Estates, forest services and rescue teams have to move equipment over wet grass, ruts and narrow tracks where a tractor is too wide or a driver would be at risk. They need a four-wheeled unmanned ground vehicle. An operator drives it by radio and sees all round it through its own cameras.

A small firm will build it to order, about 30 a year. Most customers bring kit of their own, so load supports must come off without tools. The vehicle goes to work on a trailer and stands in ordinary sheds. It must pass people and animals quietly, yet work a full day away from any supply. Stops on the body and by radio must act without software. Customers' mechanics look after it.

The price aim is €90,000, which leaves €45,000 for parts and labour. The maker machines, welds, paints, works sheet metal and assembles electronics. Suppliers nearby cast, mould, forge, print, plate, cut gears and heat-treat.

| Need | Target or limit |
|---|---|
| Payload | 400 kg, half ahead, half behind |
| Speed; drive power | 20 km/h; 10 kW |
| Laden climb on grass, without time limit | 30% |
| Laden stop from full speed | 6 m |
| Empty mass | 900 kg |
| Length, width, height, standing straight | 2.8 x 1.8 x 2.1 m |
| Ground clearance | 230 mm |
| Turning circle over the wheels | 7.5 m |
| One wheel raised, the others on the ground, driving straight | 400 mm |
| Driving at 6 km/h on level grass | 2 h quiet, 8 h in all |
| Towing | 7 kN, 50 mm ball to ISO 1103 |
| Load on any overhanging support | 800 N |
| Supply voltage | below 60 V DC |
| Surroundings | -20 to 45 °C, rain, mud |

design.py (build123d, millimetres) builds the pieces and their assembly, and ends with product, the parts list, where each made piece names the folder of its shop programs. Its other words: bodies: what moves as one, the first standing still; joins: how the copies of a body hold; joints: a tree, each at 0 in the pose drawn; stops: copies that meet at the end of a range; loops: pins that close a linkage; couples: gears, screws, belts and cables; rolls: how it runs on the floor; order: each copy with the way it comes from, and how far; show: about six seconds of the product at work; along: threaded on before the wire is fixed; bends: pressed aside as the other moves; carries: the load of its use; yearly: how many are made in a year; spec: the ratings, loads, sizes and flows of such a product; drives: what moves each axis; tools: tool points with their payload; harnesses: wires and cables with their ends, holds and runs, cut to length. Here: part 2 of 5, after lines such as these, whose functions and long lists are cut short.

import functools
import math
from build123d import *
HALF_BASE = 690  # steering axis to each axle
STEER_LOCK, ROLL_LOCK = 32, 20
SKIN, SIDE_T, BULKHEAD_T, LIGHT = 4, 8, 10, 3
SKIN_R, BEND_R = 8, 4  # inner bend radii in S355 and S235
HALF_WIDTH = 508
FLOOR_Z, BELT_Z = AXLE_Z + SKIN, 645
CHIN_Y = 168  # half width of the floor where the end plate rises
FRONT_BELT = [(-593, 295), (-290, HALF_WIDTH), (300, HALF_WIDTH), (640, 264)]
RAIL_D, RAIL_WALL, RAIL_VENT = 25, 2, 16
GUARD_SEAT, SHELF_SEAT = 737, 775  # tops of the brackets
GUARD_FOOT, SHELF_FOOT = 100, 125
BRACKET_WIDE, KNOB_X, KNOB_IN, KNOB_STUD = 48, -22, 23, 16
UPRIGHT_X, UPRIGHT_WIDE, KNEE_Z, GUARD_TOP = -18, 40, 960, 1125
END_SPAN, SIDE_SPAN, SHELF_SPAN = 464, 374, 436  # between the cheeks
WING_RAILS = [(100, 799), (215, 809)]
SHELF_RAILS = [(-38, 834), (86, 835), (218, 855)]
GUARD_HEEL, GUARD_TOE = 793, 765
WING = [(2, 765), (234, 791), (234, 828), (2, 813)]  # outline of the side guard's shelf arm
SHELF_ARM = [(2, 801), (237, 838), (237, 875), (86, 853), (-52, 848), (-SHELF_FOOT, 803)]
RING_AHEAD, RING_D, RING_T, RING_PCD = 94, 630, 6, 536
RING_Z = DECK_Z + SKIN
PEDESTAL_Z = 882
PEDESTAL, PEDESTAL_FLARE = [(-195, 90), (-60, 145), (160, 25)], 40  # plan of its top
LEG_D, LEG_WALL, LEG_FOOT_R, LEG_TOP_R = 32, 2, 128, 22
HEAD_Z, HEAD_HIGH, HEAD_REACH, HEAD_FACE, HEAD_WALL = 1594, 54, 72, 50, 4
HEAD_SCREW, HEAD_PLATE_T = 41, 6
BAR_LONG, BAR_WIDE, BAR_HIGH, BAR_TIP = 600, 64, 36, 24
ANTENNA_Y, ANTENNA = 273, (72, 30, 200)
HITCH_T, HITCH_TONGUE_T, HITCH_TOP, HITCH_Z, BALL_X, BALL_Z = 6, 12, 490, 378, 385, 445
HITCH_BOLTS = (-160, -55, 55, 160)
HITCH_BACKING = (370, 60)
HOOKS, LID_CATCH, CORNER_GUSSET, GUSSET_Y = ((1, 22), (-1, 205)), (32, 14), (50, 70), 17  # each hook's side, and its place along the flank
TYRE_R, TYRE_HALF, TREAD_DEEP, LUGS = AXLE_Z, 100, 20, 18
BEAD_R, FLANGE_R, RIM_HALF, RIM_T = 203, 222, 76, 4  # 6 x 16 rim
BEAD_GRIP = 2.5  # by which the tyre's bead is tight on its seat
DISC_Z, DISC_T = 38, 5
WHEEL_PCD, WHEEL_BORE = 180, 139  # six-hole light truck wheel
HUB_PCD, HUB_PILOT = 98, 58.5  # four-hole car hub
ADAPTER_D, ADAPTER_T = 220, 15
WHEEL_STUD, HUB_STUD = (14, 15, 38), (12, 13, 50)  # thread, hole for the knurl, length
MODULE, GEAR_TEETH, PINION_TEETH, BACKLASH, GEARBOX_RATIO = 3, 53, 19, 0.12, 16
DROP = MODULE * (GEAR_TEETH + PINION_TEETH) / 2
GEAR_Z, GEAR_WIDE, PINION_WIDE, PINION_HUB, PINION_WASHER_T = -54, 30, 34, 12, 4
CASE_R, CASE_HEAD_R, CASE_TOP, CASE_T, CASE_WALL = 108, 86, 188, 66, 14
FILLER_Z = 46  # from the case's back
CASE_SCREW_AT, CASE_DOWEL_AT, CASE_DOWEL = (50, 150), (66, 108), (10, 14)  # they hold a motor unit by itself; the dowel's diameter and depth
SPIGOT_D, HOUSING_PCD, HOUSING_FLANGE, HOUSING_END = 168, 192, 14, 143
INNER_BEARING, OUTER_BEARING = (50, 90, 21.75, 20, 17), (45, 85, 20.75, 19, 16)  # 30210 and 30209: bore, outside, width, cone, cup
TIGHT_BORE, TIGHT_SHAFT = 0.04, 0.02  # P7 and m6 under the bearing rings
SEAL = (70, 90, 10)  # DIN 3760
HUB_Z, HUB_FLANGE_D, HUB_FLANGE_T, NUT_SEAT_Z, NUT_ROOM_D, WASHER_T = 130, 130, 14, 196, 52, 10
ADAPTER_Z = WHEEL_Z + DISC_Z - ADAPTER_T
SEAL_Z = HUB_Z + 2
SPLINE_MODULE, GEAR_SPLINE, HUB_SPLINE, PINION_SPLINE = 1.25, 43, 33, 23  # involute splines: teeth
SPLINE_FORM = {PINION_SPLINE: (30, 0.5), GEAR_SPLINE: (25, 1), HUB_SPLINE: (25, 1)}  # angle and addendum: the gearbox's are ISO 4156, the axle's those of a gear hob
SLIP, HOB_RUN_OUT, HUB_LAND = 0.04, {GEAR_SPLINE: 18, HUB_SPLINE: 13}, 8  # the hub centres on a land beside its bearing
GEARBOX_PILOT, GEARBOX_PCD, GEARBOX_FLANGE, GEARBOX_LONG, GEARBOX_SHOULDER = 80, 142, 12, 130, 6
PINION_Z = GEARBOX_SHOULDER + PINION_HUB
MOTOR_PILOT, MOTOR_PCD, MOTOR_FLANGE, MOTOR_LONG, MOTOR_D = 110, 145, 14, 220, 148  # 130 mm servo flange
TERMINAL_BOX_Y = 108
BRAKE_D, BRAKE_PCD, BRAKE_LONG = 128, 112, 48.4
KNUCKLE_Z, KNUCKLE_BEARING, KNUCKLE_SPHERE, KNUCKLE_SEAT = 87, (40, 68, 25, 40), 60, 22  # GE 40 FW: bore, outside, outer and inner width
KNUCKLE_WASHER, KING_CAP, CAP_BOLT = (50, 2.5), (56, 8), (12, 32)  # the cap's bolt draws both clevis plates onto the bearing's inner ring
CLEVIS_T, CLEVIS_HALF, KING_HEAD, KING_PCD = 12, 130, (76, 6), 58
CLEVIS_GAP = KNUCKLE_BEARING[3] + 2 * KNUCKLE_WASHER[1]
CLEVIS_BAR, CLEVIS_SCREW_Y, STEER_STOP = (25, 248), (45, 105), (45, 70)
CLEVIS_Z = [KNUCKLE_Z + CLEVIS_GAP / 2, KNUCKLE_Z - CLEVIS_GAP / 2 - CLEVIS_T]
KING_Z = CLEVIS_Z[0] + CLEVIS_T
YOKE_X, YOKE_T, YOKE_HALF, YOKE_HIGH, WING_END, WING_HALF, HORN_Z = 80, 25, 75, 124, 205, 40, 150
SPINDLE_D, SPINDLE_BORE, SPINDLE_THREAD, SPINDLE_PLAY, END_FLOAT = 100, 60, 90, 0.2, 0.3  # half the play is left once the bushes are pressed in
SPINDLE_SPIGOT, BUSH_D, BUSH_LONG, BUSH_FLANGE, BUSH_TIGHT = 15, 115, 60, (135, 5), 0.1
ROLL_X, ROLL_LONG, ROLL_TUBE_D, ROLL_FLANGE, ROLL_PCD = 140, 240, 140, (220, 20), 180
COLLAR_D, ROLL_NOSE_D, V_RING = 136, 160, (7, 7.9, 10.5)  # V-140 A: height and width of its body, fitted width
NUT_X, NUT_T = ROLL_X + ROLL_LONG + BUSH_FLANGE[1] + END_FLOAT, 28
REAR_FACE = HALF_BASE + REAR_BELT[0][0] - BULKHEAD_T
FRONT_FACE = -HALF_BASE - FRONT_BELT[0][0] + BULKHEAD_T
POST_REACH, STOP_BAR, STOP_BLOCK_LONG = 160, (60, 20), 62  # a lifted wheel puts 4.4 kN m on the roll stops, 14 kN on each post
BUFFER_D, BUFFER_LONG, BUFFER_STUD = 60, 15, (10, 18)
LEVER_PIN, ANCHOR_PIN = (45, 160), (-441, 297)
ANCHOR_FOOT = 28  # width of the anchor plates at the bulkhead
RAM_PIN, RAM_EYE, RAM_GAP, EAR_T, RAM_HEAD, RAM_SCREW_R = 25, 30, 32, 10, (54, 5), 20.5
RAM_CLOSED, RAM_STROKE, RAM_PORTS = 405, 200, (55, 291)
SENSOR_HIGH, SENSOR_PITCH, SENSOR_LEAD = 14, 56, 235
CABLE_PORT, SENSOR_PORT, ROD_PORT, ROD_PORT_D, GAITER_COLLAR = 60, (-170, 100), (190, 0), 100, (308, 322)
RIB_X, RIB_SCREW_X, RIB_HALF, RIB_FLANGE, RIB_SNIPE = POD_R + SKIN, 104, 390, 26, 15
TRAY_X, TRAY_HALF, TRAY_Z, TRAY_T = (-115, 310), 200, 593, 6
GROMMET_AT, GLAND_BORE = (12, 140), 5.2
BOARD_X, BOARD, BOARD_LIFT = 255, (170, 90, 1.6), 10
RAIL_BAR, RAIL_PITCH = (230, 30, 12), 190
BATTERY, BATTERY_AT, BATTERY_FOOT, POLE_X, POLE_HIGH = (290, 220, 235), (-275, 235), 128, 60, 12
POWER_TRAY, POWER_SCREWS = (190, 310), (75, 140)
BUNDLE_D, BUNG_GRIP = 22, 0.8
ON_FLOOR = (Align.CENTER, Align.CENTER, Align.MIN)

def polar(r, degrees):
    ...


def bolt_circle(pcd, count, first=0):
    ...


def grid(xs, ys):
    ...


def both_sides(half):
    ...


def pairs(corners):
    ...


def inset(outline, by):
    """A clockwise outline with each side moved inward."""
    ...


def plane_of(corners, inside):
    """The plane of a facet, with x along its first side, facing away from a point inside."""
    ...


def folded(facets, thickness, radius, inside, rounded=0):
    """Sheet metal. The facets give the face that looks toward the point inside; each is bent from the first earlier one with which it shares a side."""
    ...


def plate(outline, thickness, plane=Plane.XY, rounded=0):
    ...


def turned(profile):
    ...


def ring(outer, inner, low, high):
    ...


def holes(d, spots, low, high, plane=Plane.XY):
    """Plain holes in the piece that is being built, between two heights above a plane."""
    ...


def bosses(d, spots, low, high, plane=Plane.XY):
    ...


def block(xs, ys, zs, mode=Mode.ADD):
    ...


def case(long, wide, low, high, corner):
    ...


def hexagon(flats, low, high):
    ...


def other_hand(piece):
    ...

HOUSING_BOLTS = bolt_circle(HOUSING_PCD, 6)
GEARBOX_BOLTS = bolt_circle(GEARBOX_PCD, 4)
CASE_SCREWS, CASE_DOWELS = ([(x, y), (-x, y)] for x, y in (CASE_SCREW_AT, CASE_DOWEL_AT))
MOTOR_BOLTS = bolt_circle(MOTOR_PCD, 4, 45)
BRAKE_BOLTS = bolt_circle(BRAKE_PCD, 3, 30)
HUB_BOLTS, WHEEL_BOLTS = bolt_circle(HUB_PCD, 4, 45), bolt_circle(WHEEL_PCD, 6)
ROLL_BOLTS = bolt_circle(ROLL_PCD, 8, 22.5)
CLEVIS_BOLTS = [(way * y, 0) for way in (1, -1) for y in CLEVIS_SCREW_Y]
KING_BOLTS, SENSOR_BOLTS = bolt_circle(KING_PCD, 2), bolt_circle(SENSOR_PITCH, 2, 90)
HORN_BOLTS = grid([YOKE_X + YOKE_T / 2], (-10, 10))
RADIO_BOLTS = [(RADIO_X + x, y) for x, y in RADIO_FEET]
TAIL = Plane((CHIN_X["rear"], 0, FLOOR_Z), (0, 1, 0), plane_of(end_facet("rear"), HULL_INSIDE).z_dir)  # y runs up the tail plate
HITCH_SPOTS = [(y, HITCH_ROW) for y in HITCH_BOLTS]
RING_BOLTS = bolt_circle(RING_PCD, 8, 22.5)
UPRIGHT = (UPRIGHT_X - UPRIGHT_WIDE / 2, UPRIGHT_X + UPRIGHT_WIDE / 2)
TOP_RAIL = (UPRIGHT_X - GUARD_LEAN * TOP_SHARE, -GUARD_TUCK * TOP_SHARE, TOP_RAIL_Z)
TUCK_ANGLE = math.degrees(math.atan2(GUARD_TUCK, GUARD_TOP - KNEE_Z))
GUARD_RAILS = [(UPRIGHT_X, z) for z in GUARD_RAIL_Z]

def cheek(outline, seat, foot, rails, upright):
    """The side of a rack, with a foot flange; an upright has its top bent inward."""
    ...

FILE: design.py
GUARD_BACK = [(UPRIGHT[1], KNEE_Z), (UPRIGHT[0], KNEE_Z), (UPRIGHT[0], GUARD_HEEL), (-GUARD_FOOT, GUARD_TOE)]


def make_end_cheek():
    return cheek(GUARD_BACK, GUARD_SEAT, GUARD_FOOT, GUARD_RAILS, True)


def make_mirrored_end_cheek():
    return other_hand(make_end_cheek())


def make_side_cheek():
    return cheek([*WING, *GUARD_BACK], GUARD_SEAT, GUARD_FOOT, [*GUARD_RAILS, *WING_RAILS], True)


def make_mirrored_side_cheek():
    return other_hand(make_side_cheek())


def make_shelf_cheek():
    return cheek(SHELF_ARM, SHELF_SEAT, SHELF_FOOT, SHELF_RAILS, False)


def make_mirrored_shelf_cheek():
    return other_hand(make_shelf_cheek())


def rail(long, mitre=0):
    """A tube along y; its ends lean inward at the top by the mitre."""
    with BuildPart() as tube:
        with BuildSketch(Plane.XZ):
            Circle(RAIL_D / 2)
            Circle(RAIL_D / 2 - RAIL_WALL, mode=Mode.SUBTRACT)
        extrude(amount=long / 2 + RAIL_D, both=True)
        for way in (1, -1):
            split(bisect_by=Plane((0, way * long / 2, 0), z_dir=(0, way, math.tan(math.radians(mitre)))), keep=Keep.BOTTOM)
    return tube.part


def make_end_rail():
    return rail(END_SPAN)


def make_end_top_rail():
    return rail(END_SPAN + 2 * TOP_RAIL[1], TUCK_ANGLE)


def make_side_rail():
    return rail(SIDE_SPAN)


def make_side_top_rail():
    return rail(SIDE_SPAN + 2 * TOP_RAIL[1], TUCK_ANGLE)


def make_shelf_rail():
    return rail(SHELF_SPAN)


def make_star_knob():
    with BuildPart() as knob:
        add(turned([(0, -KNOB_STUD), (4, -KNOB_STUD, 0.6), (4, 0), (7, 0), (7, 11), (20, 16), (20, 26, 3), (0, 26)]))
        holes(12, bolt_circle(45, 7), 10, 26)
    return knob.part


# ---------------------------------------------------------------- mast

def make_mast_ring():
    with BuildPart() as disc:
        Cylinder(RING_D / 2, RING_T, align=ON_FLOOR)
        add(plate([(x + RING_AHEAD, y) for x, y in both_sides(PEDESTAL)], RING_T, rounded=15), mode=Mode.SUBTRACT)
        holes(9, RING_BOLTS, 0, RING_T)
    return disc.part


PEDESTAL_TOP = [(x, y, PEDESTAL_Z) for x, y in both_sides(PEDESTAL)]
PEDESTAL_FOOT = [(x, y, RING_Z + RING_T) for x, y in inset(both_sides(PEDESTAL), -PEDESTAL_FLARE)]
PEDESTAL_SIDES = [[a, b, d, c] for (a, b), (c, d) in zip(pairs(PEDESTAL_TOP), pairs(PEDESTAL_FOOT))]
PEDESTAL_PORT = Plane(sum(map(Vector, PEDESTAL_SIDES[2]), Vector()) / 4, (0, 1, 0), plane_of(PEDESTAL_SIDES[2], (0, 0, 0)).z_dir)
LEG_FOOT, LEG_TOP = Vector(LEG_FOOT_R, 0, PEDESTAL_Z + LIGHT), Vector(LEG_TOP_R, 0, HEAD_Z - HEAD_PLATE_T)
LEG_LEAN = (LEG_TOP - LEG_FOOT).get_angle(Vector(0, 0, 1))
HEAD_PLAN = [tuple(Vector(HEAD_REACH, way * HEAD_FACE / 2).rotate(Axis.Z, -90 * k))[:2] for k in range(4) for way in (1, -1)]
HEAD_BOLTS = grid((-HEAD_SCREW, HEAD_SCREW), (-HEAD_SCREW, HEAD_SCREW))
CAMERA_FACES = [Rot(0, 0, 90 * k) * Pos(HEAD_REACH, 0, HEAD_HIGH / 2) * Rot(0, 90, 0) for k in range(4)]


def make_mast_pedestal():
    with BuildPart() as pedestal:
        add(folded([PEDESTAL_TOP, *PEDESTAL_SIDES], LIGHT, BEND_R, (0, 0, 0)))
        holes(LEG_D - 2 * LEG_WALL - 2, bolt_circle(2 * LEG_FOOT_R, 3), PEDESTAL_Z, PEDESTAL_Z + LIGHT)
        holes(3, RADIO_BOLTS, PEDESTAL_Z, PEDESTAL_Z + LIGHT)
        holes(16.3, [(0, 0)], 0, LIGHT, PEDESTAL_PORT)
    return pedestal.part


def make_mast_leg():
    long = (LEG_TOP - LEG_FOOT).length
    with BuildPart() as leg:
        add(ring(LEG_D, LEG_D - 2 * LEG_WALL, -LEG_D, long + LEG_D))
        for z, keep in ((0, Keep.TOP), (long, Keep.BOTTOM)):
            split(bisect_by=Plane((0, 0, z), z_dir=(math.tan(math.radians(LEG_LEAN)), 0, 1)), keep=keep)
    return leg.part


def make_head_plate():
    with BuildPart() as top:
        add(plate(HEAD_PLAN, HEAD_PLATE_T, rounded=6))
        holes(LEG_D - 2 * LEG_WALL - 2, bolt_circle(2 * LEG_TOP_R, 3), 0, HEAD_PLATE_T)
        holes(6, HEAD_BOLTS, 0, HEAD_PLATE_T)
    return top.part


def make_camera_head():
    """Eight walls, with a camera in every other one and a pillar for each through bolt."""
    with BuildPart() as head:
        add(plate(HEAD_PLAN, HEAD_HIGH, rounded=6))
        add(plate(inset(HEAD_PLAN, HEAD_WALL), HEAD_HIGH, rounded=3), mode=Mode.SUBTRACT)
        with BuildSketch():
            with PolarLocations(HEAD_SCREW * math.sqrt(2) + 1, 4, 45):
                RectangleRounded(17, 15, 3)
        extrude(amount=HEAD_HIGH)
        holes(7, HEAD_BOLTS, 0, HEAD_HIGH)
        for face in CAMERA_FACES:
            holes(20.5, [(0, 0)], -HEAD_WALL, 0, Plane(face))
    return head.part


def make_head_cap():
    with BuildPart() as cap:
        add(plate(HEAD_PLAN, LIGHT, rounded=6))
        holes(6.6, HEAD_BOLTS, 0, LIGHT)
        holes(40, [(0, 0)], 0, LIGHT)  # for the aerial leads
    return cap.part


def make_crossbar():
    """A channel, open below, whose flanges taper to the tips."""
    half, under = BAR_WIDE / 2 - LIGHT, BAR_HIGH - LIGHT
    edge = [(BAR_LONG / 2, under), (BAR_LONG / 2, BAR_HIGH - BAR_TIP), (HEAD_REACH, 0)]
    flanges = [both_sides([(x, y, z) for y, z in edge]) for x in (half, -half)]
    with BuildPart() as bar:
        add(folded([both_sides([flanges[0][0], flanges[1][0]]), *flanges], LIGHT, BEND_R, (0, 0, 0), 4))
        holes(16.3, [(0, -ANTENNA_Y), (0, ANTENNA_Y)], under, BAR_HIGH)
    return bar.part


def make_antenna():
    with BuildPart() as blade:
        add(case(*ANTENNA[:2], 0, ANTENNA[2], 12))
        fillet(blade.edges().group_by(Axis.Z)[-1], 5)
        bosses(16, [(0, 0)], -10, 0)
    return blade.part


def make_camera():
    with BuildPart() as camera:
        add(case(27, 27, 0, 4, 6))
        bosses(20, [(0, 0)], -16, 0)
        add(turned([(0, 4), (10, 4), (9, 7), (7, 7), (6, 5.5), (0, 6.5)]))  # lens
    return camera.part


# ---------------------------------------------------------------- hitch and fittings

HITCH_FACE = TAIL.offset(SKIN + HITCH_T)


def hitch_x(z):
    """Where the hitch plate's outer face lies at a height."""
    return HITCH_FACE.origin.X + (z - HITCH_FACE.origin.Z) * TAIL.y_dir.X / TAIL.y_dir.Z


def make_hitch_plate():
    up = (HITCH_TOP - FLOOR_Z) / TAIL.y_dir.Z
    with BuildPart() as back:
        add(plate([(-CHIN_Y + 3, 6), (CHIN_Y - 3, 6), (195, up), (-195, up)], HITCH_T, rounded=8))
        holes(11, HITCH_SPOTS, 0, HITCH_T)
    return back.part


def make_hitch_backing():
    """Spreads the pull of the hitch's nuts over the inside of the tail plate"""
    with BuildPart() as strip:
        add(case(*HITCH_BACKING, 0, HITCH_T, 8))
        holes(11, [(y, 0) for y in HITCH_BOLTS], 0, HITCH_T)
    return strip.part


def make_hitch_tongue():
    root = hitch_x(HITCH_Z + HITCH_TONGUE_T)
    with BuildPart() as tongue:
        add(plate(both_sides([(root, CHIN_Y - 3), (root + 15, CHIN_Y - 3), (BALL_X + 28, 22)]), HITCH_TONGUE_T, rounded=6))
        holes(21, [(BALL_X, 0)], 0, HITCH_TONGUE_T)
    return tongue.part


HITCH_RIDGE = [Vector(BALL_X - 30, 0, HITCH_Z + HITCH_TONGUE_T), Vector(hitch_x(HITCH_TOP - 14), 0, HITCH_TOP - 14)]


def make_hitch_gusset():
    low = HITCH_RIDGE[0].Z
    return plate([(hitch_x(low), low), *((corner.X, corner.Z) for corner in HITCH_RIDGE)], HITCH_T)


def make_hitch_cover():
    """Closes the two gussets into a wedge."""
    return case((HITCH_RIDGE[1] - HITCH_RIDGE[0]).length, 2 * GUSSET_Y + HITCH_T, 0, LIGHT, 1)


def make_corner_gusset():
    long, high = CORNER_GUSSET
    return plate([(0, 0), (-long, 0), (-long, -8), (0, -high)], SKIN)


def make_lid_catch():
    """Stands on the lid's rim above a strap hook."""
    half, high = LID_CATCH[0] / 2, LID_CATCH[1]
    return plate([(-half, 0), (half, 0), (half, 6), (6, 6), (6, high), (-6, high), (-6, 6), (-half, 6)], SKIN, rounded=1)


def make_tow_ball():
    high = BALL_Z - HITCH_Z - HITCH_TONGUE_T
    with BuildPart() as ball:
        add(turned([(0, -38), (10, -38, 1), (10, 0), (20, 0), (20, 6), (14, 12), (14, high), (0, high)]))
        with Locations((0, 0, high)):
            Sphere(25)  # ISO 1103
        split(bisect_by=Plane.XY.offset(high + 23), keep=Keep.BOTTOM)
    return ball.part


def wire_loop(half, long, d):
    """A D of round bar that hangs from the x axis."""
    with BuildPart() as loop:
        with BuildSketch():
            with Locations((0, -long / 2)):
                RectangleRounded(2 * half + d, long + d, half - 1)
            with Locations((0, -long / 4)):
                RectangleRounded(2 * half + d, long / 2 + d, d + 2)
            offset(amount=-d, mode=Mode.SUBTRACT)
        extrude(amount=d / 2, both=True)
        fillet(loop.edges().filter_by(Plane.XY), 0.45 * d)
    return loop.part


def make_lashing_ring():
    """The ring swings in its clip; one piece here"""
    with BuildPart() as lashing:
        add(case(26, 24, 0, 3, 2))
        bosses(13, [(0, 6.5)], -13, 13, Plane.YZ)
        with Locations((0, 0, 6.5)):
            add(wire_loop(20, 46, 7))
    return lashing.part


def make_strap_hook():
    """Link and ring swing freely; one piece here"""
    with BuildPart() as hook:
        add(case(44, 24, 0, 3, 2))
        bosses(13, [(0, 6.5)], -8, 8, Plane.YZ)
        with Locations((0, 0, 6.5)):
            add(wire_loop(13, 52, 6))
        with Locations((0, -66, 6.5)):
            Torus(14, 4)
    return hook.part


# ---------------------------------------------------------------- wheels

def make_tyre():
    """Industrial bar tread: two staggered rows of curved lugs that wrap over the shoulders."""
    crown, wall = TYRE_R - TREAD_DEEP, 12
    with BuildPart() as casing:
        with BuildSketch(Plane.XZ):
            with BuildLine():
                Polyline((FLANGE_R + 2, RIM_HALF - wall), (BEAD_R - BEAD_GRIP, RIM_HALF - 20), (BEAD_R - BEAD_GRIP, RIM_HALF), (FLANGE_R + 2, RIM_HALF), (FLANGE_R + 4, RIM_HALF + 9))
                ThreePointArc((FLANGE_R + 4, RIM_HALF + 9), (285, TYRE_HALF), (crown - 56, TYRE_HALF - 2))
                Polyline((crown - 56, TYRE_HALF - 2), (crown - 18, TYRE_HALF - 14), (crown, 36), (crown, 0), (crown - wall, 0), (crown - wall, 36), (crown - wall - 15, TYRE_HALF - 24))
                ThreePointArc((crown - wall - 15, TYRE_HALF - 24), (285, TYRE_HALF - wall), (FLANGE_R + 2, RIM_HALF - wall))
            make_face()
            mirror(about=Plane.XZ)
        revolve(axis=Axis.Z)
    with BuildPart() as lug:
        with BuildSketch(Plane.YZ):
            Polygon((-68, -6), (-60, -14), (-38, -14), (-28, 12), (5, 42), (16, 58), (20, 78), (20, 125), (-12, 125), (-12, 84), (-22, 60), (-58, 26), align=None)
        extrude(amount=TYRE_R + 5)
        with BuildSketch(Plane.XZ):
            Polygon((crown - 9, -20), (TYRE_R + 2, -20), (TYRE_R + 2, 50), (TYRE_R - 11, TYRE_HALF - 10), (TYRE_R - 30, TYRE_HALF - 1), (crown - 42, TYRE_HALF - 1),
                    (crown - 52, TYRE_HALF - 7), (crown - 24, TYRE_HALF - 19), (crown - 9, 36), align=None)
        extrude(amount=TYRE_HALF, both=True, mode=Mode.INTERSECT)
        Cylinder(TYRE_R, 4 * TYRE_HALF, rotation=(0, 0, 180), mode=Mode.INTERSECT)
    with BuildPart() as tyre:
        add(casing.part)
        with PolarLocations(0, LUGS):
            add(lug.part)
        with PolarLocations(0, LUGS, 180 / LUGS):
            add(lug.part.mirror(Plane.XY))
    return tyre.part


def make_wheel():
    """Drop-centre rim with a pressed disc: a flat seat, a round bead and four slots at the well."""
    well, face = BEAD_R - 20, DISC_Z + DISC_T
    outside = [(well, 38), (BEAD_R, 55), (BEAD_R, RIM_HALF), (FLANGE_R - 5, RIM_HALF), (FLANGE_R, RIM_HALF + 5), (FLANGE_R, RIM_HALF + 11)]
    inside = [(FLANGE_R - RIM_T, RIM_HALF + 11), (FLANGE_R - 8, RIM_HALF + RIM_T), (BEAD_R, RIM_HALF + RIM_T), (BEAD_R - RIM_T, RIM_HALF), (BEAD_R - RIM_T, 57), (well - RIM_T, 40)]
    with BuildPart() as wheel:
        with BuildSketch(Plane.XZ):
            with BuildLine():
                Polyline((122, face), (WHEEL_BORE / 2, face), (WHEEL_BORE / 2, DISC_Z), (124, DISC_Z), (139, DISC_Z + 13))
                ThreePointArc((139, DISC_Z + 13), (156, DISC_Z + 16), (169, DISC_Z + 3))
                Polyline((169, DISC_Z + 3), (well - 8, 12), (well - 2, 12), (well - 2, 22), (174, DISC_Z + 4))
                ThreePointArc((174, DISC_Z + 4), (157, face + 16), (136, face + 12))
                Line((136, face + 12), (122, face))
            make_face()
        revolve(axis=Axis.Z)
        with BuildSketch():
            with PolarLocations(well + 6, 4, 45):
                Rectangle(40, 140)
        extrude(amount=RIM_HALF, mode=Mode.SUBTRACT)
        add(turned([*both_sides(outside[::-1]), *both_sides(inside)[::-1]]))
        holes(15.5, WHEEL_BOLTS, DISC_Z, face)
        bosses(9, [(0, 0)], 0, 32, Plane((well + 7, 0, 48), z_dir=(-0.5, 0, 1)))  # valve
    return wheel.part


# ---------------------------------------------------------------- wheel drives

CUP_SEATS = (INNER_BEARING[2], HUB_Z - OUTER_BEARING[2])
CUP_R = [(bearing[1] - TIGHT_BORE) / 2 for bearing in (INNER_BEARING, OUTER_BEARING)]
CONE_R = [(bearing[0] + TIGHT_SHAFT) / 2 for bearing in (INNER_BEARING, OUTER_BEARING)]
SPIGOT_END, AXLE_END = -SIDE_T - 6, NUT_SEAT_Z + WASHER_T + 28
SPLINE_TIP = {teeth: SPLINE_MODULE * (teeth / 2 + addendum) for teeth, (_, addendum) in SPLINE_FORM.items()}
SPLINE_BORE, NECK_R = ({teeth: SPLINE_MODULE * (teeth / 2 - modules) for teeth in SPLINE_FORM} for modules in (0.5, 1.3))
LAND_R = OUTER_BEARING[0] / 2
AXLE_SPLINES = {GEAR_SPLINE: (GEAR_Z, -1), HUB_SPLINE: (HUB_Z + HUB_LAND, NUT_SEAT_Z - 1)}  # each from its shoulder to its end
AXLE_NECKS = [[(SPLINE_TIP[teeth], z + HOB_RUN_OUT[teeth] + 7), (NECK_R[teeth], z + HOB_RUN_OUT[teeth] + 2), (NECK_R[teeth], z + 1), (NECK_R[teeth] + 1, z), (SPLINE_TIP[teeth], z)] for teeth, (z, _) in AXLE_SPLINES.items()]
AXLE = [(0, GEAR_Z - 5), (33, GEAR_Z - 5, 0.5), (33, GEAR_Z), (SPLINE_TIP[GEAR_SPLINE], GEAR_Z), (SPLINE_TIP[GEAR_SPLINE], -1, 1.5), (CONE_R[0], -1), (CONE_R[0], 24, 1), (CONE_R[1], 24), (CONE_R[1], HUB_Z - 1),
        (LAND_R - SLIP / 2, HUB_Z), (LAND_R - SLIP / 2, HUB_Z + HUB_LAND - 1.5), (SPLINE_TIP[HUB_SPLINE], HUB_Z + HUB_LAND), (SPLINE_TIP[HUB_SPLINE], NUT_SEAT_Z - 1, 1.5), (10, NUT_SEAT_Z - 1), (10, AXLE_END, 1.6), (0, AXLE_END)]
BEARING_HOUSING = [(CUP_R[0], SPIGOT_END, 1), ((SPIGOT_D - 0.06) / 2, SPIGOT_END, 1), ((SPIGOT_D - 0.06) / 2, 0), (CASE_R, 0), (CASE_R, HOUSING_FLANGE, 1), (84, HOUSING_FLANGE), (84, 50), (58, 76), (58, HOUSING_END, 1),
                   (SEAL[1] / 2, HOUSING_END, 1), (SEAL[1] / 2, SEAL_Z), (CUP_R[1], SEAL_Z, 1), (CUP_R[1], CUP_SEATS[1]), (39, CUP_SEATS[1]), (39, CUP_SEATS[0]), (CUP_R[0], CUP_SEATS[0])]
SPACER_LONG = HUB_Z - OUTER_BEARING[3] - INNER_BEARING[3]
# The spacer is faced to suit its pair of bearings, so that the tight hub nut leaves 0.05 of end float
BEARING_SPACER = [(25.1, 0, 0.3), (29, 0, 0.3), (29, SPACER_LONG, 0.3), (22.7, SPACER_LONG, 0.3), (22.7, 8, 1), (25.1, 8)]
HUB = [(SPLINE_BORE[HUB_SPLINE], HUB_Z + HUB_LAND + 2, 1), (LAND_R, HUB_Z + HUB_LAND + 2), (LAND_R, HUB_Z, 0.5), (33, HUB_Z), (SEAL[0] / 2, HUB_Z + 3.5), (SEAL[0] / 2, ADAPTER_Z - HUB_FLANGE_T, 2),
       (HUB_FLANGE_D / 2, ADAPTER_Z - HUB_FLANGE_T, 1), (HUB_FLANGE_D / 2, ADAPTER_Z, 1), (HUB_PILOT / 2 - 0.05, ADAPTER_Z),
       (HUB_PILOT / 2 - 0.05, ADAPTER_Z + 20, 1), (NUT_ROOM_D / 2, ADAPTER_Z + 20, 0.5), (NUT_ROOM_D / 2, NUT_SEAT_Z), (SPLINE_BORE[HUB_SPLINE], NUT_SEAT_Z)]
HUB_WASHER = [(10.5, 0), (NUT_ROOM_D / 2 - 0.5, 0, 1), (NUT_ROOM_D / 2 - 0.5, WASHER_T, 1), (10.5, WASHER_T)]
ADAPTER = [(HUB_PILOT / 2, 0, 1), (ADAPTER_D / 2, 0, 1), (ADAPTER_D / 2, ADAPTER_T, 1), (WHEEL_BORE / 2 - 0.25, ADAPTER_T), (WHEEL_BORE / 2 - 0.25, ADAPTER_T + DISC_T, 1), (HUB_PILOT / 2, ADAPTER_T + DISC_T, 1)]
GEAR_TIP, PINION_TIP = MODULE * (GEAR_TEETH + 2) / 2, MODULE * (PINION_TEETH + 2) / 2
GEAR_BLANK = [(SPLINE_BORE[GEAR_SPLINE], 0, 1), (GEAR_TIP, 0, 2), (GEAR_TIP, GEAR_WIDE), (39, GEAR_WIDE, 2), (39, -GEAR_Z, 5), (SPLINE_BORE[GEAR_SPLINE], -GEAR_Z, 0.5)]  # chamfered tooth ends lead the gears into mesh
PINION_BLANK = [(SPLINE_BORE[PINION_SPLINE], -PINION_HUB, 0.8), (22, -PINION_HUB, 1), (22, 0, 1.5), (PINION_TIP, 0), (PINION_TIP, PINION_WIDE, 2), (SPLINE_BORE[PINION_SPLINE], PINION_WIDE, 0.8)]


def spline(teeth, inner=False):
    """The outline of a shaft's teeth, or of the broach for its hub; the involute flanks are drawn straight"""
    angle, addendum = SPLINE_FORM[teeth]
    low, high, play = (-0.7, addendum + 0.2, SLIP / 2) if inner else (-1.25, addendum + 0.2, -SLIP / 2)
    lean = math.tan(math.radians(angle - 90 / teeth))
    side = [(SPLINE_MODULE * (teeth / 2 + modules), SPLINE_MODULE * (modules * lean - math.pi / 4) - play) for modules in (low, high)]
    return [tuple(Vector(corner).rotate(Axis.Z, 360 * k / teeth))[:2] for k in range(teeth) for corner in both_sides(side)]


def broach(teeth, low, high):
    add(plate(spline(teeth, True), high - low, Plane.XY.offset(low)), mode=Mode.SUBTRACT)


def spline_gaps(teeth, low, high):
    with BuildPart() as gaps:
        with BuildSketch(Plane.XY.offset(low)):
            Circle(SPLINE_TIP[teeth] + 1)
            Polygon(*spline(teeth), align=None, mode=Mode.SUBTRACT)
        extrude(amount=high - low)
    return gaps.part


def make_axle():
    with BuildPart() as axle:
        add(turned(AXLE))
        for neck, (teeth, (low, high)) in zip(AXLE_NECKS, AXLE_SPLINES.items()):
            add(turned(neck), mode=Mode.SUBTRACT)
            add(spline_gaps(teeth, low + HOB_RUN_OUT[teeth], high), mode=Mode.SUBTRACT)
    return axle.part


def spur_gear(blank, teeth, splines):
    """Involute teeth of 20 degrees on a turned blank, with a splined bore."""
    pitch = MODULE * teeth / 2
    base, root, tip = pitch * math.cos(math.radians(20)), pitch - 1.25 * MODULE, pitch + MODULE + 0.3

    def involute(r):
        angle = math.acos(min(base / r, 1))
        return math.tan(angle) - angle

    def flank_point(r):
        return polar(r, math.degrees((math.pi * MODULE / 2 + BACKLASH) / (2 * pitch) + involute(r) - involute(pitch)))

    first, long = max(base, root + 0.9), max(p[1] for p in blank)
    side = [flank_point(first + (tip - first) * k / 4) for k in range(5)]
    with BuildPart() as gap:
        with BuildSketch():
            with BuildLine():
                ThreePointArc(*side[:3])
                ThreePointArc(*side[2:])
                FilletPolyline((root, 0), (root, side[0][1] - 0.4), side[0], radius=0.3 * MODULE)
                Polyline(side[-1], (tip + 1, side[-1][1]), (tip + 1, 0))
                mirror(about=Plane.XZ)
            make_face()
        extrude(amount=long)
    with BuildPart() as gear:
        add(turned(blank))
        with PolarLocations(0, teeth, 180 / teeth):
            add(gap.part, mode=Mode.SUBTRACT)
        broach(splines, blank[0][1], long)
    return gear.part


def make_axle_gear():
    return spur_gear(GEAR_BLANK, GEAR_TEETH, GEAR_SPLINE)


def make_pinion():
    return spur_gear(PINION_BLANK, PINION_TEETH, PINION_SPLINE)


def make_pinion_washer():
    return ring(38, 10.5, 0, PINION_WASHER_T)


def make_bearing_housing():
    with BuildPart() as housing:
        add(turned(BEARING_HOUSING))
        holes(11, HOUSING_BOLTS, 0, HOUSING_FLANGE)
    return housing.part


def make_bearing_spacer():
    return turned(BEARING_SPACER)


def make_hub():
    with BuildPart() as hub:
        add(turned(HUB))
        broach(HUB_SPLINE, HUB_Z, NUT_SEAT_Z)
        holes(HUB_STUD[1], HUB_BOLTS, ADAPTER_Z - HUB_FLANGE_T, ADAPTER_Z)
    return hub.part


def make_hub_washer():
    return turned(HUB_WASHER)


def make_wheel_adapter():
    with BuildPart() as adapter:
        add(turned(ADAPTER))
        holes(13, HUB_BOLTS, 0, ADAPTER_T + DISC_T)
        holes(WHEEL_STUD[1], WHEEL_BOLTS, 0, ADAPTER_T)
    return adapter.part


def pressed_stud(d, hole, long):
    """Its knurl is drawn smooth"""
    return turned([(0, -5), (d / 2 + 4, -5, 1), (d / 2 + 4, 0), (hole / 2 + 0.04, 0), (hole / 2 + 0.04, 10), (d / 2, 11), (d / 2, long, 1), (0, long)])


def flange_nut(d):
    with BuildPart() as nut:
        add(thin_nut(d, ACROSS[d], d))
        add(turned([(d / 2, 0), (d + 1, 0), (d + 1, 2), (d / 2, 5)]))
    return nut.part


def make_wheel_stud():
    return pressed_stud(*WHEEL_STUD)


def make_hub_stud():
    return pressed_stud(*HUB_STUD)


def make_wheel_nut():
    return flange_nut(WHEEL_STUD[0])


def make_adapter_nut():
    return flange_nut(HUB_STUD[0])


def case_outline():
    """Two circles and their tangents, flat on top for the filler plug."""
    lean = math.degrees(math.asin((CASE_R - CASE_HEAD_R) / DROP))
    low, high = polar(CASE_R, lean), Vector(polar(CASE_HEAD_R, lean)) + Vector(0, DROP)
    top = (math.sqrt(CASE_HEAD_R**2 - (CASE_TOP - DROP) ** 2), CASE_TOP)
    with BuildSketch() as outline:
        with BuildLine():
            Line(low, high)
            RadiusArc(high, top, -CASE_HEAD_R)
            mirror(about=Plane.YZ)
            Line(top, (-top[0], CASE_TOP))
            ThreePointArc(low, (0, -CASE_R), (-low[0], low[1]))
        make_face()
    return outline.sketch


CASE_FILLER = Plane((0, CASE_TOP, FILLER_Z), (1, 0, 0), (0, 1, 0))
CASE_TAPS = (30, 22)  # drilled depth for the housing and the gearbox screws


def make_gear_case():
    """Holds fluid grease; side plate, bearing housing and gearbox go on with flange sealant."""
    with BuildPart() as gear_case:
        extrude(case_outline(), amount=CASE_T, dir=(0, 0, 1))
        add(turned([(0, CASE_WALL), (SPIGOT_D / 2, CASE_WALL), (SPIGOT_D / 2, CASE_T), (0, CASE_T)]), mode=Mode.SUBTRACT)
        holes(GEARBOX_PILOT, [(0, DROP)], 0, CASE_T)
        holes(10, HOUSING_BOLTS + CASE_SCREWS, CASE_T - CASE_TAPS[0], CASE_T)
        holes(CASE_DOWEL[0], CASE_DOWELS, CASE_T - CASE_DOWEL[1] - 4, CASE_T)
        holes(8, [(x, y + DROP) for x, y in GEARBOX_BOLTS], 0, CASE_TAPS[1])
        holes(12, [(0, 0)], DROP - CASE_TOP, 0, CASE_FILLER)
    return gear_case.part


def make_filler_plug():
    """With its copper ring as one piece"""
    with BuildPart() as plug:
        add(turned([(0, -10.5), (6, -10.5, 0.8), (6, 0), (7.75, 0), (7.75, 1.5), (8.5, 1.5), (8.5, 4.5), (0, 4.5)]))
        add(hexagon(13, 4.5, 10.5))
    return plug.part


def raceway(bearing, z):
    """The radius of a taper roller bearing's outer raceway above the cup's back."""
    return 0.41 * bearing[1] + z * math.tan(math.radians(15))


def cup(bearing):
    _, outside, _, _, wide = bearing
    return turned([(raceway(bearing, 0), 0), (outside / 2, 0, 1), (outside / 2, wide), (raceway(bearing, wide), wide)])


def cone(bearing):
    """The inner ring, with its rollers as one band"""
    bore, _, wide, long, cup_wide = bearing
    rib = bore / 2 + 5
    return turned([(bore / 2, wide - long), (rib, wide - long), (rib, 3), (raceway(bearing, 3) - 0.04, 3), (raceway(bearing, cup_wide) - 0.04, cup_wide), (rib + 4, wide - 3), (rib + 4, wide), (bore / 2, wide, 1)])


def make_inner_cup():
    return cup(INNER_BEARING)


def make_inner_cone():
    return cone(INNER_BEARING)


def make_outer_cup():
    return cup(OUTER_BEARING)


def make_outer_cone():
    return cone(OUTER_BEARING)


def make_hub_seal():
    shaft, bore, wide = SEAL[0] / 2, SEAL[1] / 2, SEAL[2]
    return turned([(bore - 2, 0), (bore, 0, 0.6), (bore, wide), (shaft + 1.5, wide), (shaft, 4), (shaft + 1, 2), (shaft + 3, 2), (shaft + 3, wide - 2), (bore - 2, wide - 2)])


def make_gearbox_housing():
    with BuildPart() as housing:
        add(case(128, 128, -GEARBOX_LONG, 30 - GEARBOX_LONG, 10))
        add(turned([(0, 4), (GEARBOX_PILOT / 2 - 0.02, 4, 0.5), (GEARBOX_PILOT / 2 - 0.02, 0), (80, 0), (80, -GEARBOX_FLANGE), (57.5, -GEARBOX_FLANGE), (57.5, -105), (0, -105)]))
        for d, low, high in ((35.1, -15, 4), (96, -85, -15), (48.1, -GEARBOX_LONG, -85), (60, -104, -92), (MOTOR_PILOT, -GEARBOX_LONG, 6 - GEARBOX_LONG)):
            holes(d, [(0, 0)], low, high)
        holes(9, GEARBOX_BOLTS, -GEARBOX_FLANGE, 0)
        holes(8, MOTOR_BOLTS, -GEARBOX_LONG, 20 - GEARBOX_LONG)
    return housing.part


def make_gearbox_output():
    end = PINION_Z + PINION_WIDE - 0.5
    with BuildPart() as carrier:
        add(turned([(0, -48), (10.5, -48), (10.5, -84.9), (45, -84.9), (45, -15.1), (17.5, -15.1), (17.5, GEARBOX_SHOULDER), (SPLINE_TIP[PINION_SPLINE], GEARBOX_SHOULDER),
                    (SPLINE_TIP[PINION_SPLINE], end, 1), (5, end), (5, end - 22), (0, end - 22)]))
        add(spline_gaps(PINION_SPLINE, GEARBOX_SHOULDER, end), mode=Mode.SUBTRACT)
    return carrier.part


def make_gearbox_input():
    with BuildPart() as sun:
        add(turned([(0, -50), (10, -50), (10, -85), (24, -85), (24, -92.1), (29.9, -92.1), (29.9, -103.9), (24, -103.9), (24, -123), (11, -123, 0.5), (11, -88), (0, -88)]))
        block((0, 13.8), (-3, 3), (-123, -88), Mode.SUBTRACT)
    return sun.part


def make_motor_stator():
    with BuildPart() as motor:
        with BuildSketch(Plane.XY.offset(12 - MOTOR_LONG)):
            Circle(MOTOR_D / 2)
            with PolarLocations(MOTOR_D / 2, 24):
                Rectangle(16, 10, mode=Mode.SUBTRACT)  # between the cooling fins
        extrude(amount=MOTOR_LONG - 12 - MOTOR_FLANGE)
        bosses(MOTOR_D + 2, [(0, 0)], -MOTOR_LONG, 12 - MOTOR_LONG)
        holes(18, MOTOR_BOLTS, -MOTOR_LONG, 0)
        add(case(130, 130, -MOTOR_FLANGE, 0, 10))
        bosses(MOTOR_PILOT - 0.04, [(0, 0)], 0, 5)
        block((-35, 35), (50, TERMINAL_BOX_Y), (-80, -20))
        for d, low, high in ((72, 30 - MOTOR_LONG, -40), (25.1, -40, 5), (20.1, -MOTOR_LONG, 30 - MOTOR_LONG)):
            holes(d, [(0, 0)], low, high)
        holes(9, MOTOR_BOLTS, -MOTOR_FLANGE, 0)
        holes(6, BRAKE_BOLTS, -MOTOR_LONG, 15 - MOTOR_LONG)
    return motor.part


def make_motor_rotor():
    with BuildPart() as rotor:
        add(turned([(0, -MOTOR_LONG - 30), (10, -MOTOR_LONG - 30, 0.5), (10, 30.1 - MOTOR_LONG), (35, 30.1 - MOTOR_LONG), (35, -40.1), (12.5, -40.1), (12.5, 6), (11, 6), (11, 40, 0.5), (0, 40)]))
        block((0, 13.5), (-3, 3), (10, 38))
        block((0, 12.5), (-3, 3), (-MOTOR_LONG - 20, -MOTOR_LONG - 2))
    return rotor.part


def make_brake_body():
    """Coil body and armature plate as one piece, pulled off"""
    with BuildPart() as brake:
        add(turned([(17.5, 9.2), (BRAKE_D / 2, 9.2), (BRAKE_D / 2, BRAKE_LONG, 1.5), (17.5, BRAKE_LONG)]))
        bosses(10, BRAKE_BOLTS, 0, 10)
        holes(6.4, BRAKE_BOLTS, 0, BRAKE_LONG)
    return brake.part


def make_brake_disc():
    with BuildPart() as disc:
        add(turned([(10, 0.1), (50, 0.1), (50, 9.1), (17, 9.1), (17, 20.1), (10, 20.1)]))
        block((-12.8, 0), (-3, 3), (0, 21), Mode.SUBTRACT)
    return disc.part


# ---------------------------------------------------------------- centre joint

KING_LONG = KING_Z - CLEVIS_Z[1] - 1
KING_PIN = [(0, -KING_LONG), (KNUCKLE_BEARING[0] / 2 - 0.025, -KING_LONG, 1), (KNUCKLE_BEARING[0] / 2 - 0.025, 0), (KING_HEAD[0] / 2, 0), (KING_HEAD[0] / 2, KING_HEAD[1], 0.5), (0, KING_HEAD[1])]
RAM_PIN_LONG = RAM_GAP + 2 * EAR_T + 2
CYLINDER_PIN = [(0, -RAM_PIN_LONG), (RAM_PIN / 2 - 0.04, -RAM_PIN_LONG, 1), (RAM_PIN / 2 - 0.04, 0), (RAM_HEAD[0] / 2, 0), (RAM_HEAD[0] / 2, RAM_HEAD[1], 0.5), (0, RAM_HEAD[1])]
COLLAR_T = ROLL_X - BUSH_FLANGE[1] - YOKE_X - YOKE_T
JOURNAL_END, JOURNAL_R = NUT_X - YOKE_X - YOKE_T, (SPINDLE_D - SPINDLE_PLAY) / 2
ROLL_SPINDLE = [(SPINDLE_BORE / 2, -SPINDLE_SPIGOT, 3), (44.5, -SPINDLE_SPIGOT, 1), (44.5, 0), (COLLAR_D / 2, 0), (COLLAR_D / 2, COLLAR_T, 0.5), (JOURNAL_R, COLLAR_T), (JOURNAL_R, JOURNAL_END, 1), (SPINDLE_THREAD / 2, JOURNAL_END),
                (SPINDLE_THREAD / 2, JOURNAL_END + NUT_T + 2, 1.5), (SPINDLE_BORE / 2, JOURNAL_END + NUT_T + 2, 3)]
ROLL_SEAT = REAR_FACE - ROLL_X
ROLL_HOUSING = [(BUSH_D / 2, 0, 1), (ROLL_NOSE_D / 2, 0, 1), (ROLL_NOSE_D / 2, ROLL_SEAT - ROLL_FLANGE[1]), (ROLL_FLANGE[0] / 2, ROLL_SEAT - ROLL_FLANGE[1], 1), (ROLL_FLANGE[0] / 2, ROLL_SEAT, 1), (ROLL_TUBE_D / 2, ROLL_SEAT),
                (ROLL_TUBE_D / 2, ROLL_LONG, 1), (BUSH_D / 2, ROLL_LONG, 1), (BUSH_D / 2, ROLL_LONG - BUSH_LONG), (55, ROLL_LONG - BUSH_LONG), (55, BUSH_LONG), (BUSH_D / 2, BUSH_LONG)]
BUSH_END = BUSH_LONG - BUSH_FLANGE[1]
ROLL_BUSH = [(SPINDLE_D / 2, -BUSH_FLANGE[1], 1), (BUSH_FLANGE[0] / 2, -BUSH_FLANGE[1], 0.5), (BUSH_FLANGE[0] / 2, 0), ((BUSH_D + BUSH_TIGHT) / 2, 0), ((BUSH_D + BUSH_TIGHT) / 2, BUSH_END, 1), (SPINDLE_D / 2, BUSH_END, 1)]
ROLL_NUT = [(SPINDLE_THREAD / 2 + 1, 0), (65, 0, 1), (65, NUT_T, 1), (SPINDLE_THREAD / 2, NUT_T), (SPINDLE_THREAD / 2, 5), (SPINDLE_THREAD / 2 + 1, 5)]
NUT_SCREW = Plane((65, 0, 17), (0, 1, 0), (1, 0, 0))
NUT_PIN_HOLES = bolt_circle(112, 4, 45)
POST_LONG = REAR_FACE - YOKE_X - YOKE_T - 3

GREASE_PORT = Plane((ROLL_TUBE_D / 2, 0, ROLL_LONG / 2), (0, 1, 0), (1, 0, 0))  # fills the room between the bushes
WAIST_GREASE_PORT = Plane((ROLL_FLANGE[0] / 2, 0, ROLL_SEAT - ROLL_FLANGE[1] / 2), (0, 1, 0), (1, 0, 0))  # reached from outside; it flushes the front bush
BUSH_PORT = WAIST_GREASE_PORT.offset((BUSH_D - ROLL_FLANGE[0]) / 2)


def make_clevis_plate():
    """Two of them and a bar make a fork. Its flats meet the yoke plate two degrees past the steering lock."""
    flat = [tuple(Vector(YOKE_X, y).rotate(Axis.Z, STEER_LOCK + 2))[:2] for y in reversed(STEER_STOP)]
    with BuildPart() as clevis:
        add(plate(both_sides([(FRONT_FACE + 1, CLEVIS_HALF), *flat, (56, 30)]), CLEVIS_T, rounded=3))
        holes(KNUCKLE_BEARING[0], [(0, 0)], 0, CLEVIS_T)
        holes(8, KING_BOLTS, 0, CLEVIS_T)
    return clevis.part


def make_clevis_bar():
    with BuildPart() as bar:
        Box(CLEVIS_BAR[1], CLEVIS_GAP, CLEVIS_BAR[0], align=ON_FLOOR)
        holes(16, CLEVIS_BOLTS, 0, CLEVIS_BAR[0])
    return bar.part


YOKE_FACE = Plane((YOKE_X, 0, 0), (0, 1, 0), (1, 0, 0))
HORN_TOP = Plane((0, HORN_Z, YOKE_T / 2), (1, 0, 0), (0, 1, 0))


def make_yoke_plate():
    """Its wings carry the roll stops, and one of them the steering lever; its horn carries the sensor's magnet."""
    wing = [(YOKE_HALF, YOKE_HIGH), (YOKE_HALF + 25, WING_HALF), (WING_END, WING_HALF)]
    horn = [(-22, YOKE_HIGH), (-22, HORN_Z), (22, HORN_Z), (22, YOKE_HIGH)]
    with BuildPart() as yoke:
        add(plate([*both_sides(wing), *((-y, -z) for y, z in both_sides(wing)), *horn], YOKE_T, rounded=5))
        holes(90, [(0, 0)], 0, YOKE_T)
        holes(6, [(y, 0) for _, y in HORN_BOLTS], -16, 0, HORN_TOP)
    return yoke.part


def make_yoke_arm():
    with BuildPart() as arm:
        add(plate(both_sides([(-52, 22), (-22, 52), (YOKE_X, 62)]), YOKE_T, rounded=4))
        holes(KNUCKLE_BEARING[1] - 6, [(0, 0)], 0, YOKE_T)
        holes(KNUCKLE_BEARING[1] - TIGHT_BORE, [(0, 0)], YOKE_T - KNUCKLE_SEAT, YOKE_T)
    return arm.part


def pin_lug(outline):
    with BuildPart() as lug:
        add(plate(outline, EAR_T, rounded=3))
        holes(RAM_PIN, [(0, 0)], 0, EAR_T)
        holes(6, [(RAM_SCREW_R, 0)], 0, EAR_T)
    return lug.part


def make_lever_ear():
    return pin_lug(both_sides([(-27, 12), (-12, 27), (YOKE_X - LEVER_PIN[0], 30)]))


def make_anchor_plate():
    """Spans from the cross rib along the flank to the bulkhead, and so leads the cylinder's force back to the forks"""
    wall, rib = HALF_WIDTH - ANCHOR_PIN[1], HALF_BASE + ANCHOR_PIN[0] - RIB_X - SKIN
    heel, fold = ((y - ANCHOR_PIN[1], HALF_BASE + ANCHOR_PIN[0] + x) for x, y in FRONT_BELT[:2])
    return pin_lug([(-30, -12), (-30, 25), (wall - 90, rib), (wall, rib), fold, heel, (heel[0] - ANCHOR_FOOT, heel[1]), (28, -30), (-14, -26)])


def make_anchor_web():
    """Joins the two anchor plates, so that they are reamed together before they go into the hull."""
    return plate(both_sides([(45, RAM_GAP / 2), (195, RAM_GAP / 2)]), EAR_T, rounded=2)


def make_king_pin():
    with BuildPart() as pin:
        add(turned(KING_PIN))
        holes(9, KING_BOLTS, 0, KING_HEAD[1])
        holes(4, SENSOR_BOLTS, 0, KING_HEAD[1])
        holes(CAP_BOLT[0], [(0, 0)], -KING_LONG, CAP_BOLT[1] - KING_LONG)
    return pin.part


def make_king_pin_cap():
    return ring(KING_CAP[0], CAP_BOLT[0] + 1, 0, KING_CAP[1])


def make_knuckle_washer():
    return ring(KNUCKLE_WASHER[0], KNUCKLE_BEARING[0] + 0.1, 0, KNUCKLE_WASHER[1])


def make_cylinder_pin():
    with BuildPart() as pin:
        add(turned(CYLINDER_PIN))
        holes(6.6, [(RAM_SCREW_R, 0)], 0, RAM_HEAD[1])
    return pin.part


def make_knuckle_race():
    with BuildPart() as race:
        Cylinder(KNUCKLE_BEARING[1] / 2, KNUCKLE_BEARING[2])
        Sphere(KNUCKLE_SPHERE / 2 + 0.05, mode=Mode.SUBTRACT)
    return race.part


def make_knuckle_ball():
    with BuildPart() as ball:
        Sphere(KNUCKLE_SPHERE / 2)
        Cylinder(KNUCKLE_SPHERE, KNUCKLE_BEARING[3], mode=Mode.INTERSECT)
        holes(KNUCKLE_BEARING[0], [(0, 0)], -30, 30)
    return ball.part


def make_roll_spindle():
    return turned(ROLL_SPINDLE)


def make_roll_housing():
    with BuildPart() as housing:
        add(turned(ROLL_HOUSING))
        holes(16, ROLL_BOLTS, ROLL_SEAT - ROLL_FLANGE[1], ROLL_SEAT)
        holes(8, [(0, 0)], -20, 1, GREASE_PORT)
        holes(8, [(0, 0)], -14, 1, WAIST_GREASE_PORT)
        holes(6.8, [(0, 0)], -ROLL_FLANGE[0] / 2, 0, WAIST_GREASE_PORT)
    return housing.part


def make_grease_nipple():
    with BuildPart() as nipple:
        add(hexagon(10, 0, 4))
        add(turned([(0, -7), (4, -7, 0.5), (4, 1), (2.5, 4), (2.5, 8), (3.3, 9), (3.3, 11), (2, 12.5), (0, 12.5)]))
    return nipple.part


def make_roll_bush():
    with BuildPart() as bush:
        add(turned(ROLL_BUSH))
        holes(8, [(0, 0)], -BUSH_D / 2, 1, BUSH_PORT)
    return bush.part


def make_roll_seal():
    """Grips the spindle's collar; its lip runs on the housing's nose at z = 0."""
    (high, body, wide), seat = V_RING, COLLAR_D / 2 - 0.2
    return turned([(seat, -wide), (seat + high, -wide, 1), (seat + high, -5), (seat + 2.5, -4), (seat + high + 2, -1), (seat + high + 1.5, 0), (seat + 0.7, body - wide), (seat + 0.7, -5.5), (seat, -6)])


def make_roll_nut():
    with BuildPart() as nut:
        add(turned(ROLL_NUT))
        holes(8.5, NUT_PIN_HOLES, 0, NUT_T)  # for a pin spanner
        holes(8, [(0, 0)], -25, 1, NUT_SCREW)
    return nut.part


def stop_bar(long):
    with BuildPart() as bar:
        Box(*STOP_BAR, long)
    return bar.part


STOP_FACE = Plane((0, STOP_BAR[1] / 2, 0), (1, 0, 0), (0, 1, 0))


def make_stop_post():
    return stop_bar(POST_LONG)


def make_stop_buffer():
    d, long = BUFFER_STUD
    return turned([(0, -long), (d / 2, -long, 0.6), (d / 2, 0), (BUFFER_D / 2, 0), (BUFFER_D / 2, BUFFER_LONG, 1), (0, BUFFER_LONG)])


def make_stop_block():
    with BuildPart() as stop:
        add(stop_bar(STOP_BLOCK_LONG))
        holes(BUFFER_STUD[0], [(0, 0)], -STOP_BAR[1], 0, STOP_FACE)
    return stop.part


def make_cable_bung():
    """Closes a port round the waist bundle. It is slit, and is taken out again while the bundle is threaded"""
    return turned([(BUNDLE_D / 2, -BULKHEAD_T, 1), (CABLE_PORT / 2 + BUNG_GRIP, -BULKHEAD_T, 1), (CABLE_PORT / 2 + BUNG_GRIP, 0), (CABLE_PORT / 2 + 5, 0), (CABLE_PORT / 2 + 5, 4, 1), (BUNDLE_D / 2, 4, 5)])


def make_cylinder_barrel():
    with BuildPart() as barrel:
        Cylinder(RAM_PIN, RAM_EYE)
        block((0, 40), (-20, 20), (-RAM_EYE / 2, RAM_EYE / 2))
        bosses(60, [(0, 0)], 38, 345, Plane.YZ)
        bosses(26, grid(RAM_PORTS, [0]), 20, 40)
        holes(RAM_PIN, [(0, 0)], -RAM_EYE, RAM_EYE)
        holes(50, [(0, 0)], 50, 292, Plane.YZ)
        holes(30.1, [(0, 0)], 292, 345, Plane.YZ)
        holes(6, grid(RAM_PORTS, [0]), 20, 40)
    return barrel.part


def make_cylinder_rod():
    """About its eye."""
    with BuildPart() as rod:
        Cylinder(RAM_PIN, RAM_EYE)
        bosses(24, [(0, 0)], -36, -15, Plane.YZ)
        bosses(30, [(0, 0)], 60 - RAM_CLOSED, -34, Plane.YZ)
        bosses(49.9, [(0, 0)], 51 - RAM_CLOSED, 91 - RAM_CLOSED, Plane.YZ)
        holes(RAM_PIN, [(0, 0)], -RAM_EYE, RAM_EYE)
    return rod.part


def make_cylinder_gaiter():
    """Its groove grips the bulkhead's port, and a band holds its collar on the barrel; band and gaiter are one piece here"""
    port, wall = ROD_PORT_D / 2, 2.5
    collar = Plane((FRAMES["front"] * GAITER).inverse() * FRAMES["cylinder"] * Plane.YZ.offset(GAITER_COLLAR[1]).location)
    mouth, long = Plane.XY.offset(-3), GAITER_COLLAR[1] - GAITER_COLLAR[0]
    folds = [(Plane(mouth.origin * (1 - share) + collar.origin * share, mouth.x_dir * (1 - share) + collar.x_dir * share, mouth.z_dir * (1 - share) + collar.z_dir * share), r)
             for share, r in ((0, port), (0.25, port + 6), (0.5, port - 4), (0.7, port - 1), (1, 33))]
    with BuildPart() as gaiter:
        for less, mode in ((0, Mode.ADD), (wall, Mode.SUBTRACT)):
            for plane, r in folds:
                with BuildSketch(plane):
                    Circle(r - less)
            loft(ruled=True, mode=mode)
        add(turned([(port - 4, -3), (port + 5, -3), (port + 5, 0), (port + 0.4, 0), (port + 0.4, BULKHEAD_T), (port + 4, BULKHEAD_T), (port - 1, BULKHEAD_T + 3), (port - 4, BULKHEAD_T + 3)]))
        add(collar * turned([(30, -long), (33.5, -long), (33.5, 2 - long), (34.5, 2 - long), (34.5, -3), (33.5, -3), (33.5, 0), (30, 0)]))
    return gaiter.part


def make_angle_sensor():
    with BuildPart() as sensor:
        add(case(14, SENSOR_PITCH + 12, 0, 3, 6))
        bosses(32, [(0, 0)], 0, SENSOR_HIGH)
        holes(4.5, SENSOR_BOLTS, 0, 3)
    return sensor.part


def make_sensor_magnet():
    return turned([(0, -6), (9, -6), (9, 0), (2, 0), (2, 5, 0.4), (0, 5)])


def make_magnet_arm():
    with BuildPart() as arm:
        add(plate(both_sides([(-12, 12), (YOKE_X + YOKE_T, 22)]), SKIN, rounded=4))
        holes(4, [(0, 0)], 0, SKIN)
        holes(6.6, HORN_BOLTS, 0, SKIN)
    return arm.part


# ---------------------------------------------------------------- frames and trays inside the hulls

TRAY_BOLTS = grid((-RIB_SCREW_X, RIB_SCREW_X), (-TRAY_HALF + 15, TRAY_HALF - 15))
BUS_FEET = grid([0], (-175, 175))
INVERTER_FEET = grid((-60, 65), (-108, 108))
BOARD_HOLES = grid((5 - BOARD[0] / 2, 0, BOARD[0] / 2 - 5), (5 - BOARD[1] / 2, BOARD[1] / 2 - 5))
BOARD_PLANE = Plane((BOARD_X, 0, 0), (0, 1, 0), (0, 0, 1))
GROMMETS = both_sides([GROMMET_AT])
RAIL_HOLES = bolt_circle(RAIL_PITCH, 2)
BATTERY_FEET = grid((-RAIL_PITCH / 2, RAIL_PITCH / 2), (-BATTERY_FOOT, BATTERY_FOOT))
BATTERY_INSERTS = grid((-POWER_SCREWS[0], POWER_SCREWS[0]), (POWER_SCREWS[1] - BATTERY_AT[1],))
POWER_BOLTS = grid((-POWER_SCREWS[0], POWER_SCREWS[0]), (-POWER_SCREWS[1], POWER_SCREWS[1]))
FUSE_FEET, CONVERTER_FEET, CONTACTOR_FEET = grid([0], (-60, 60)), grid((-45, 45), [0]), grid((-40, 40), [0])
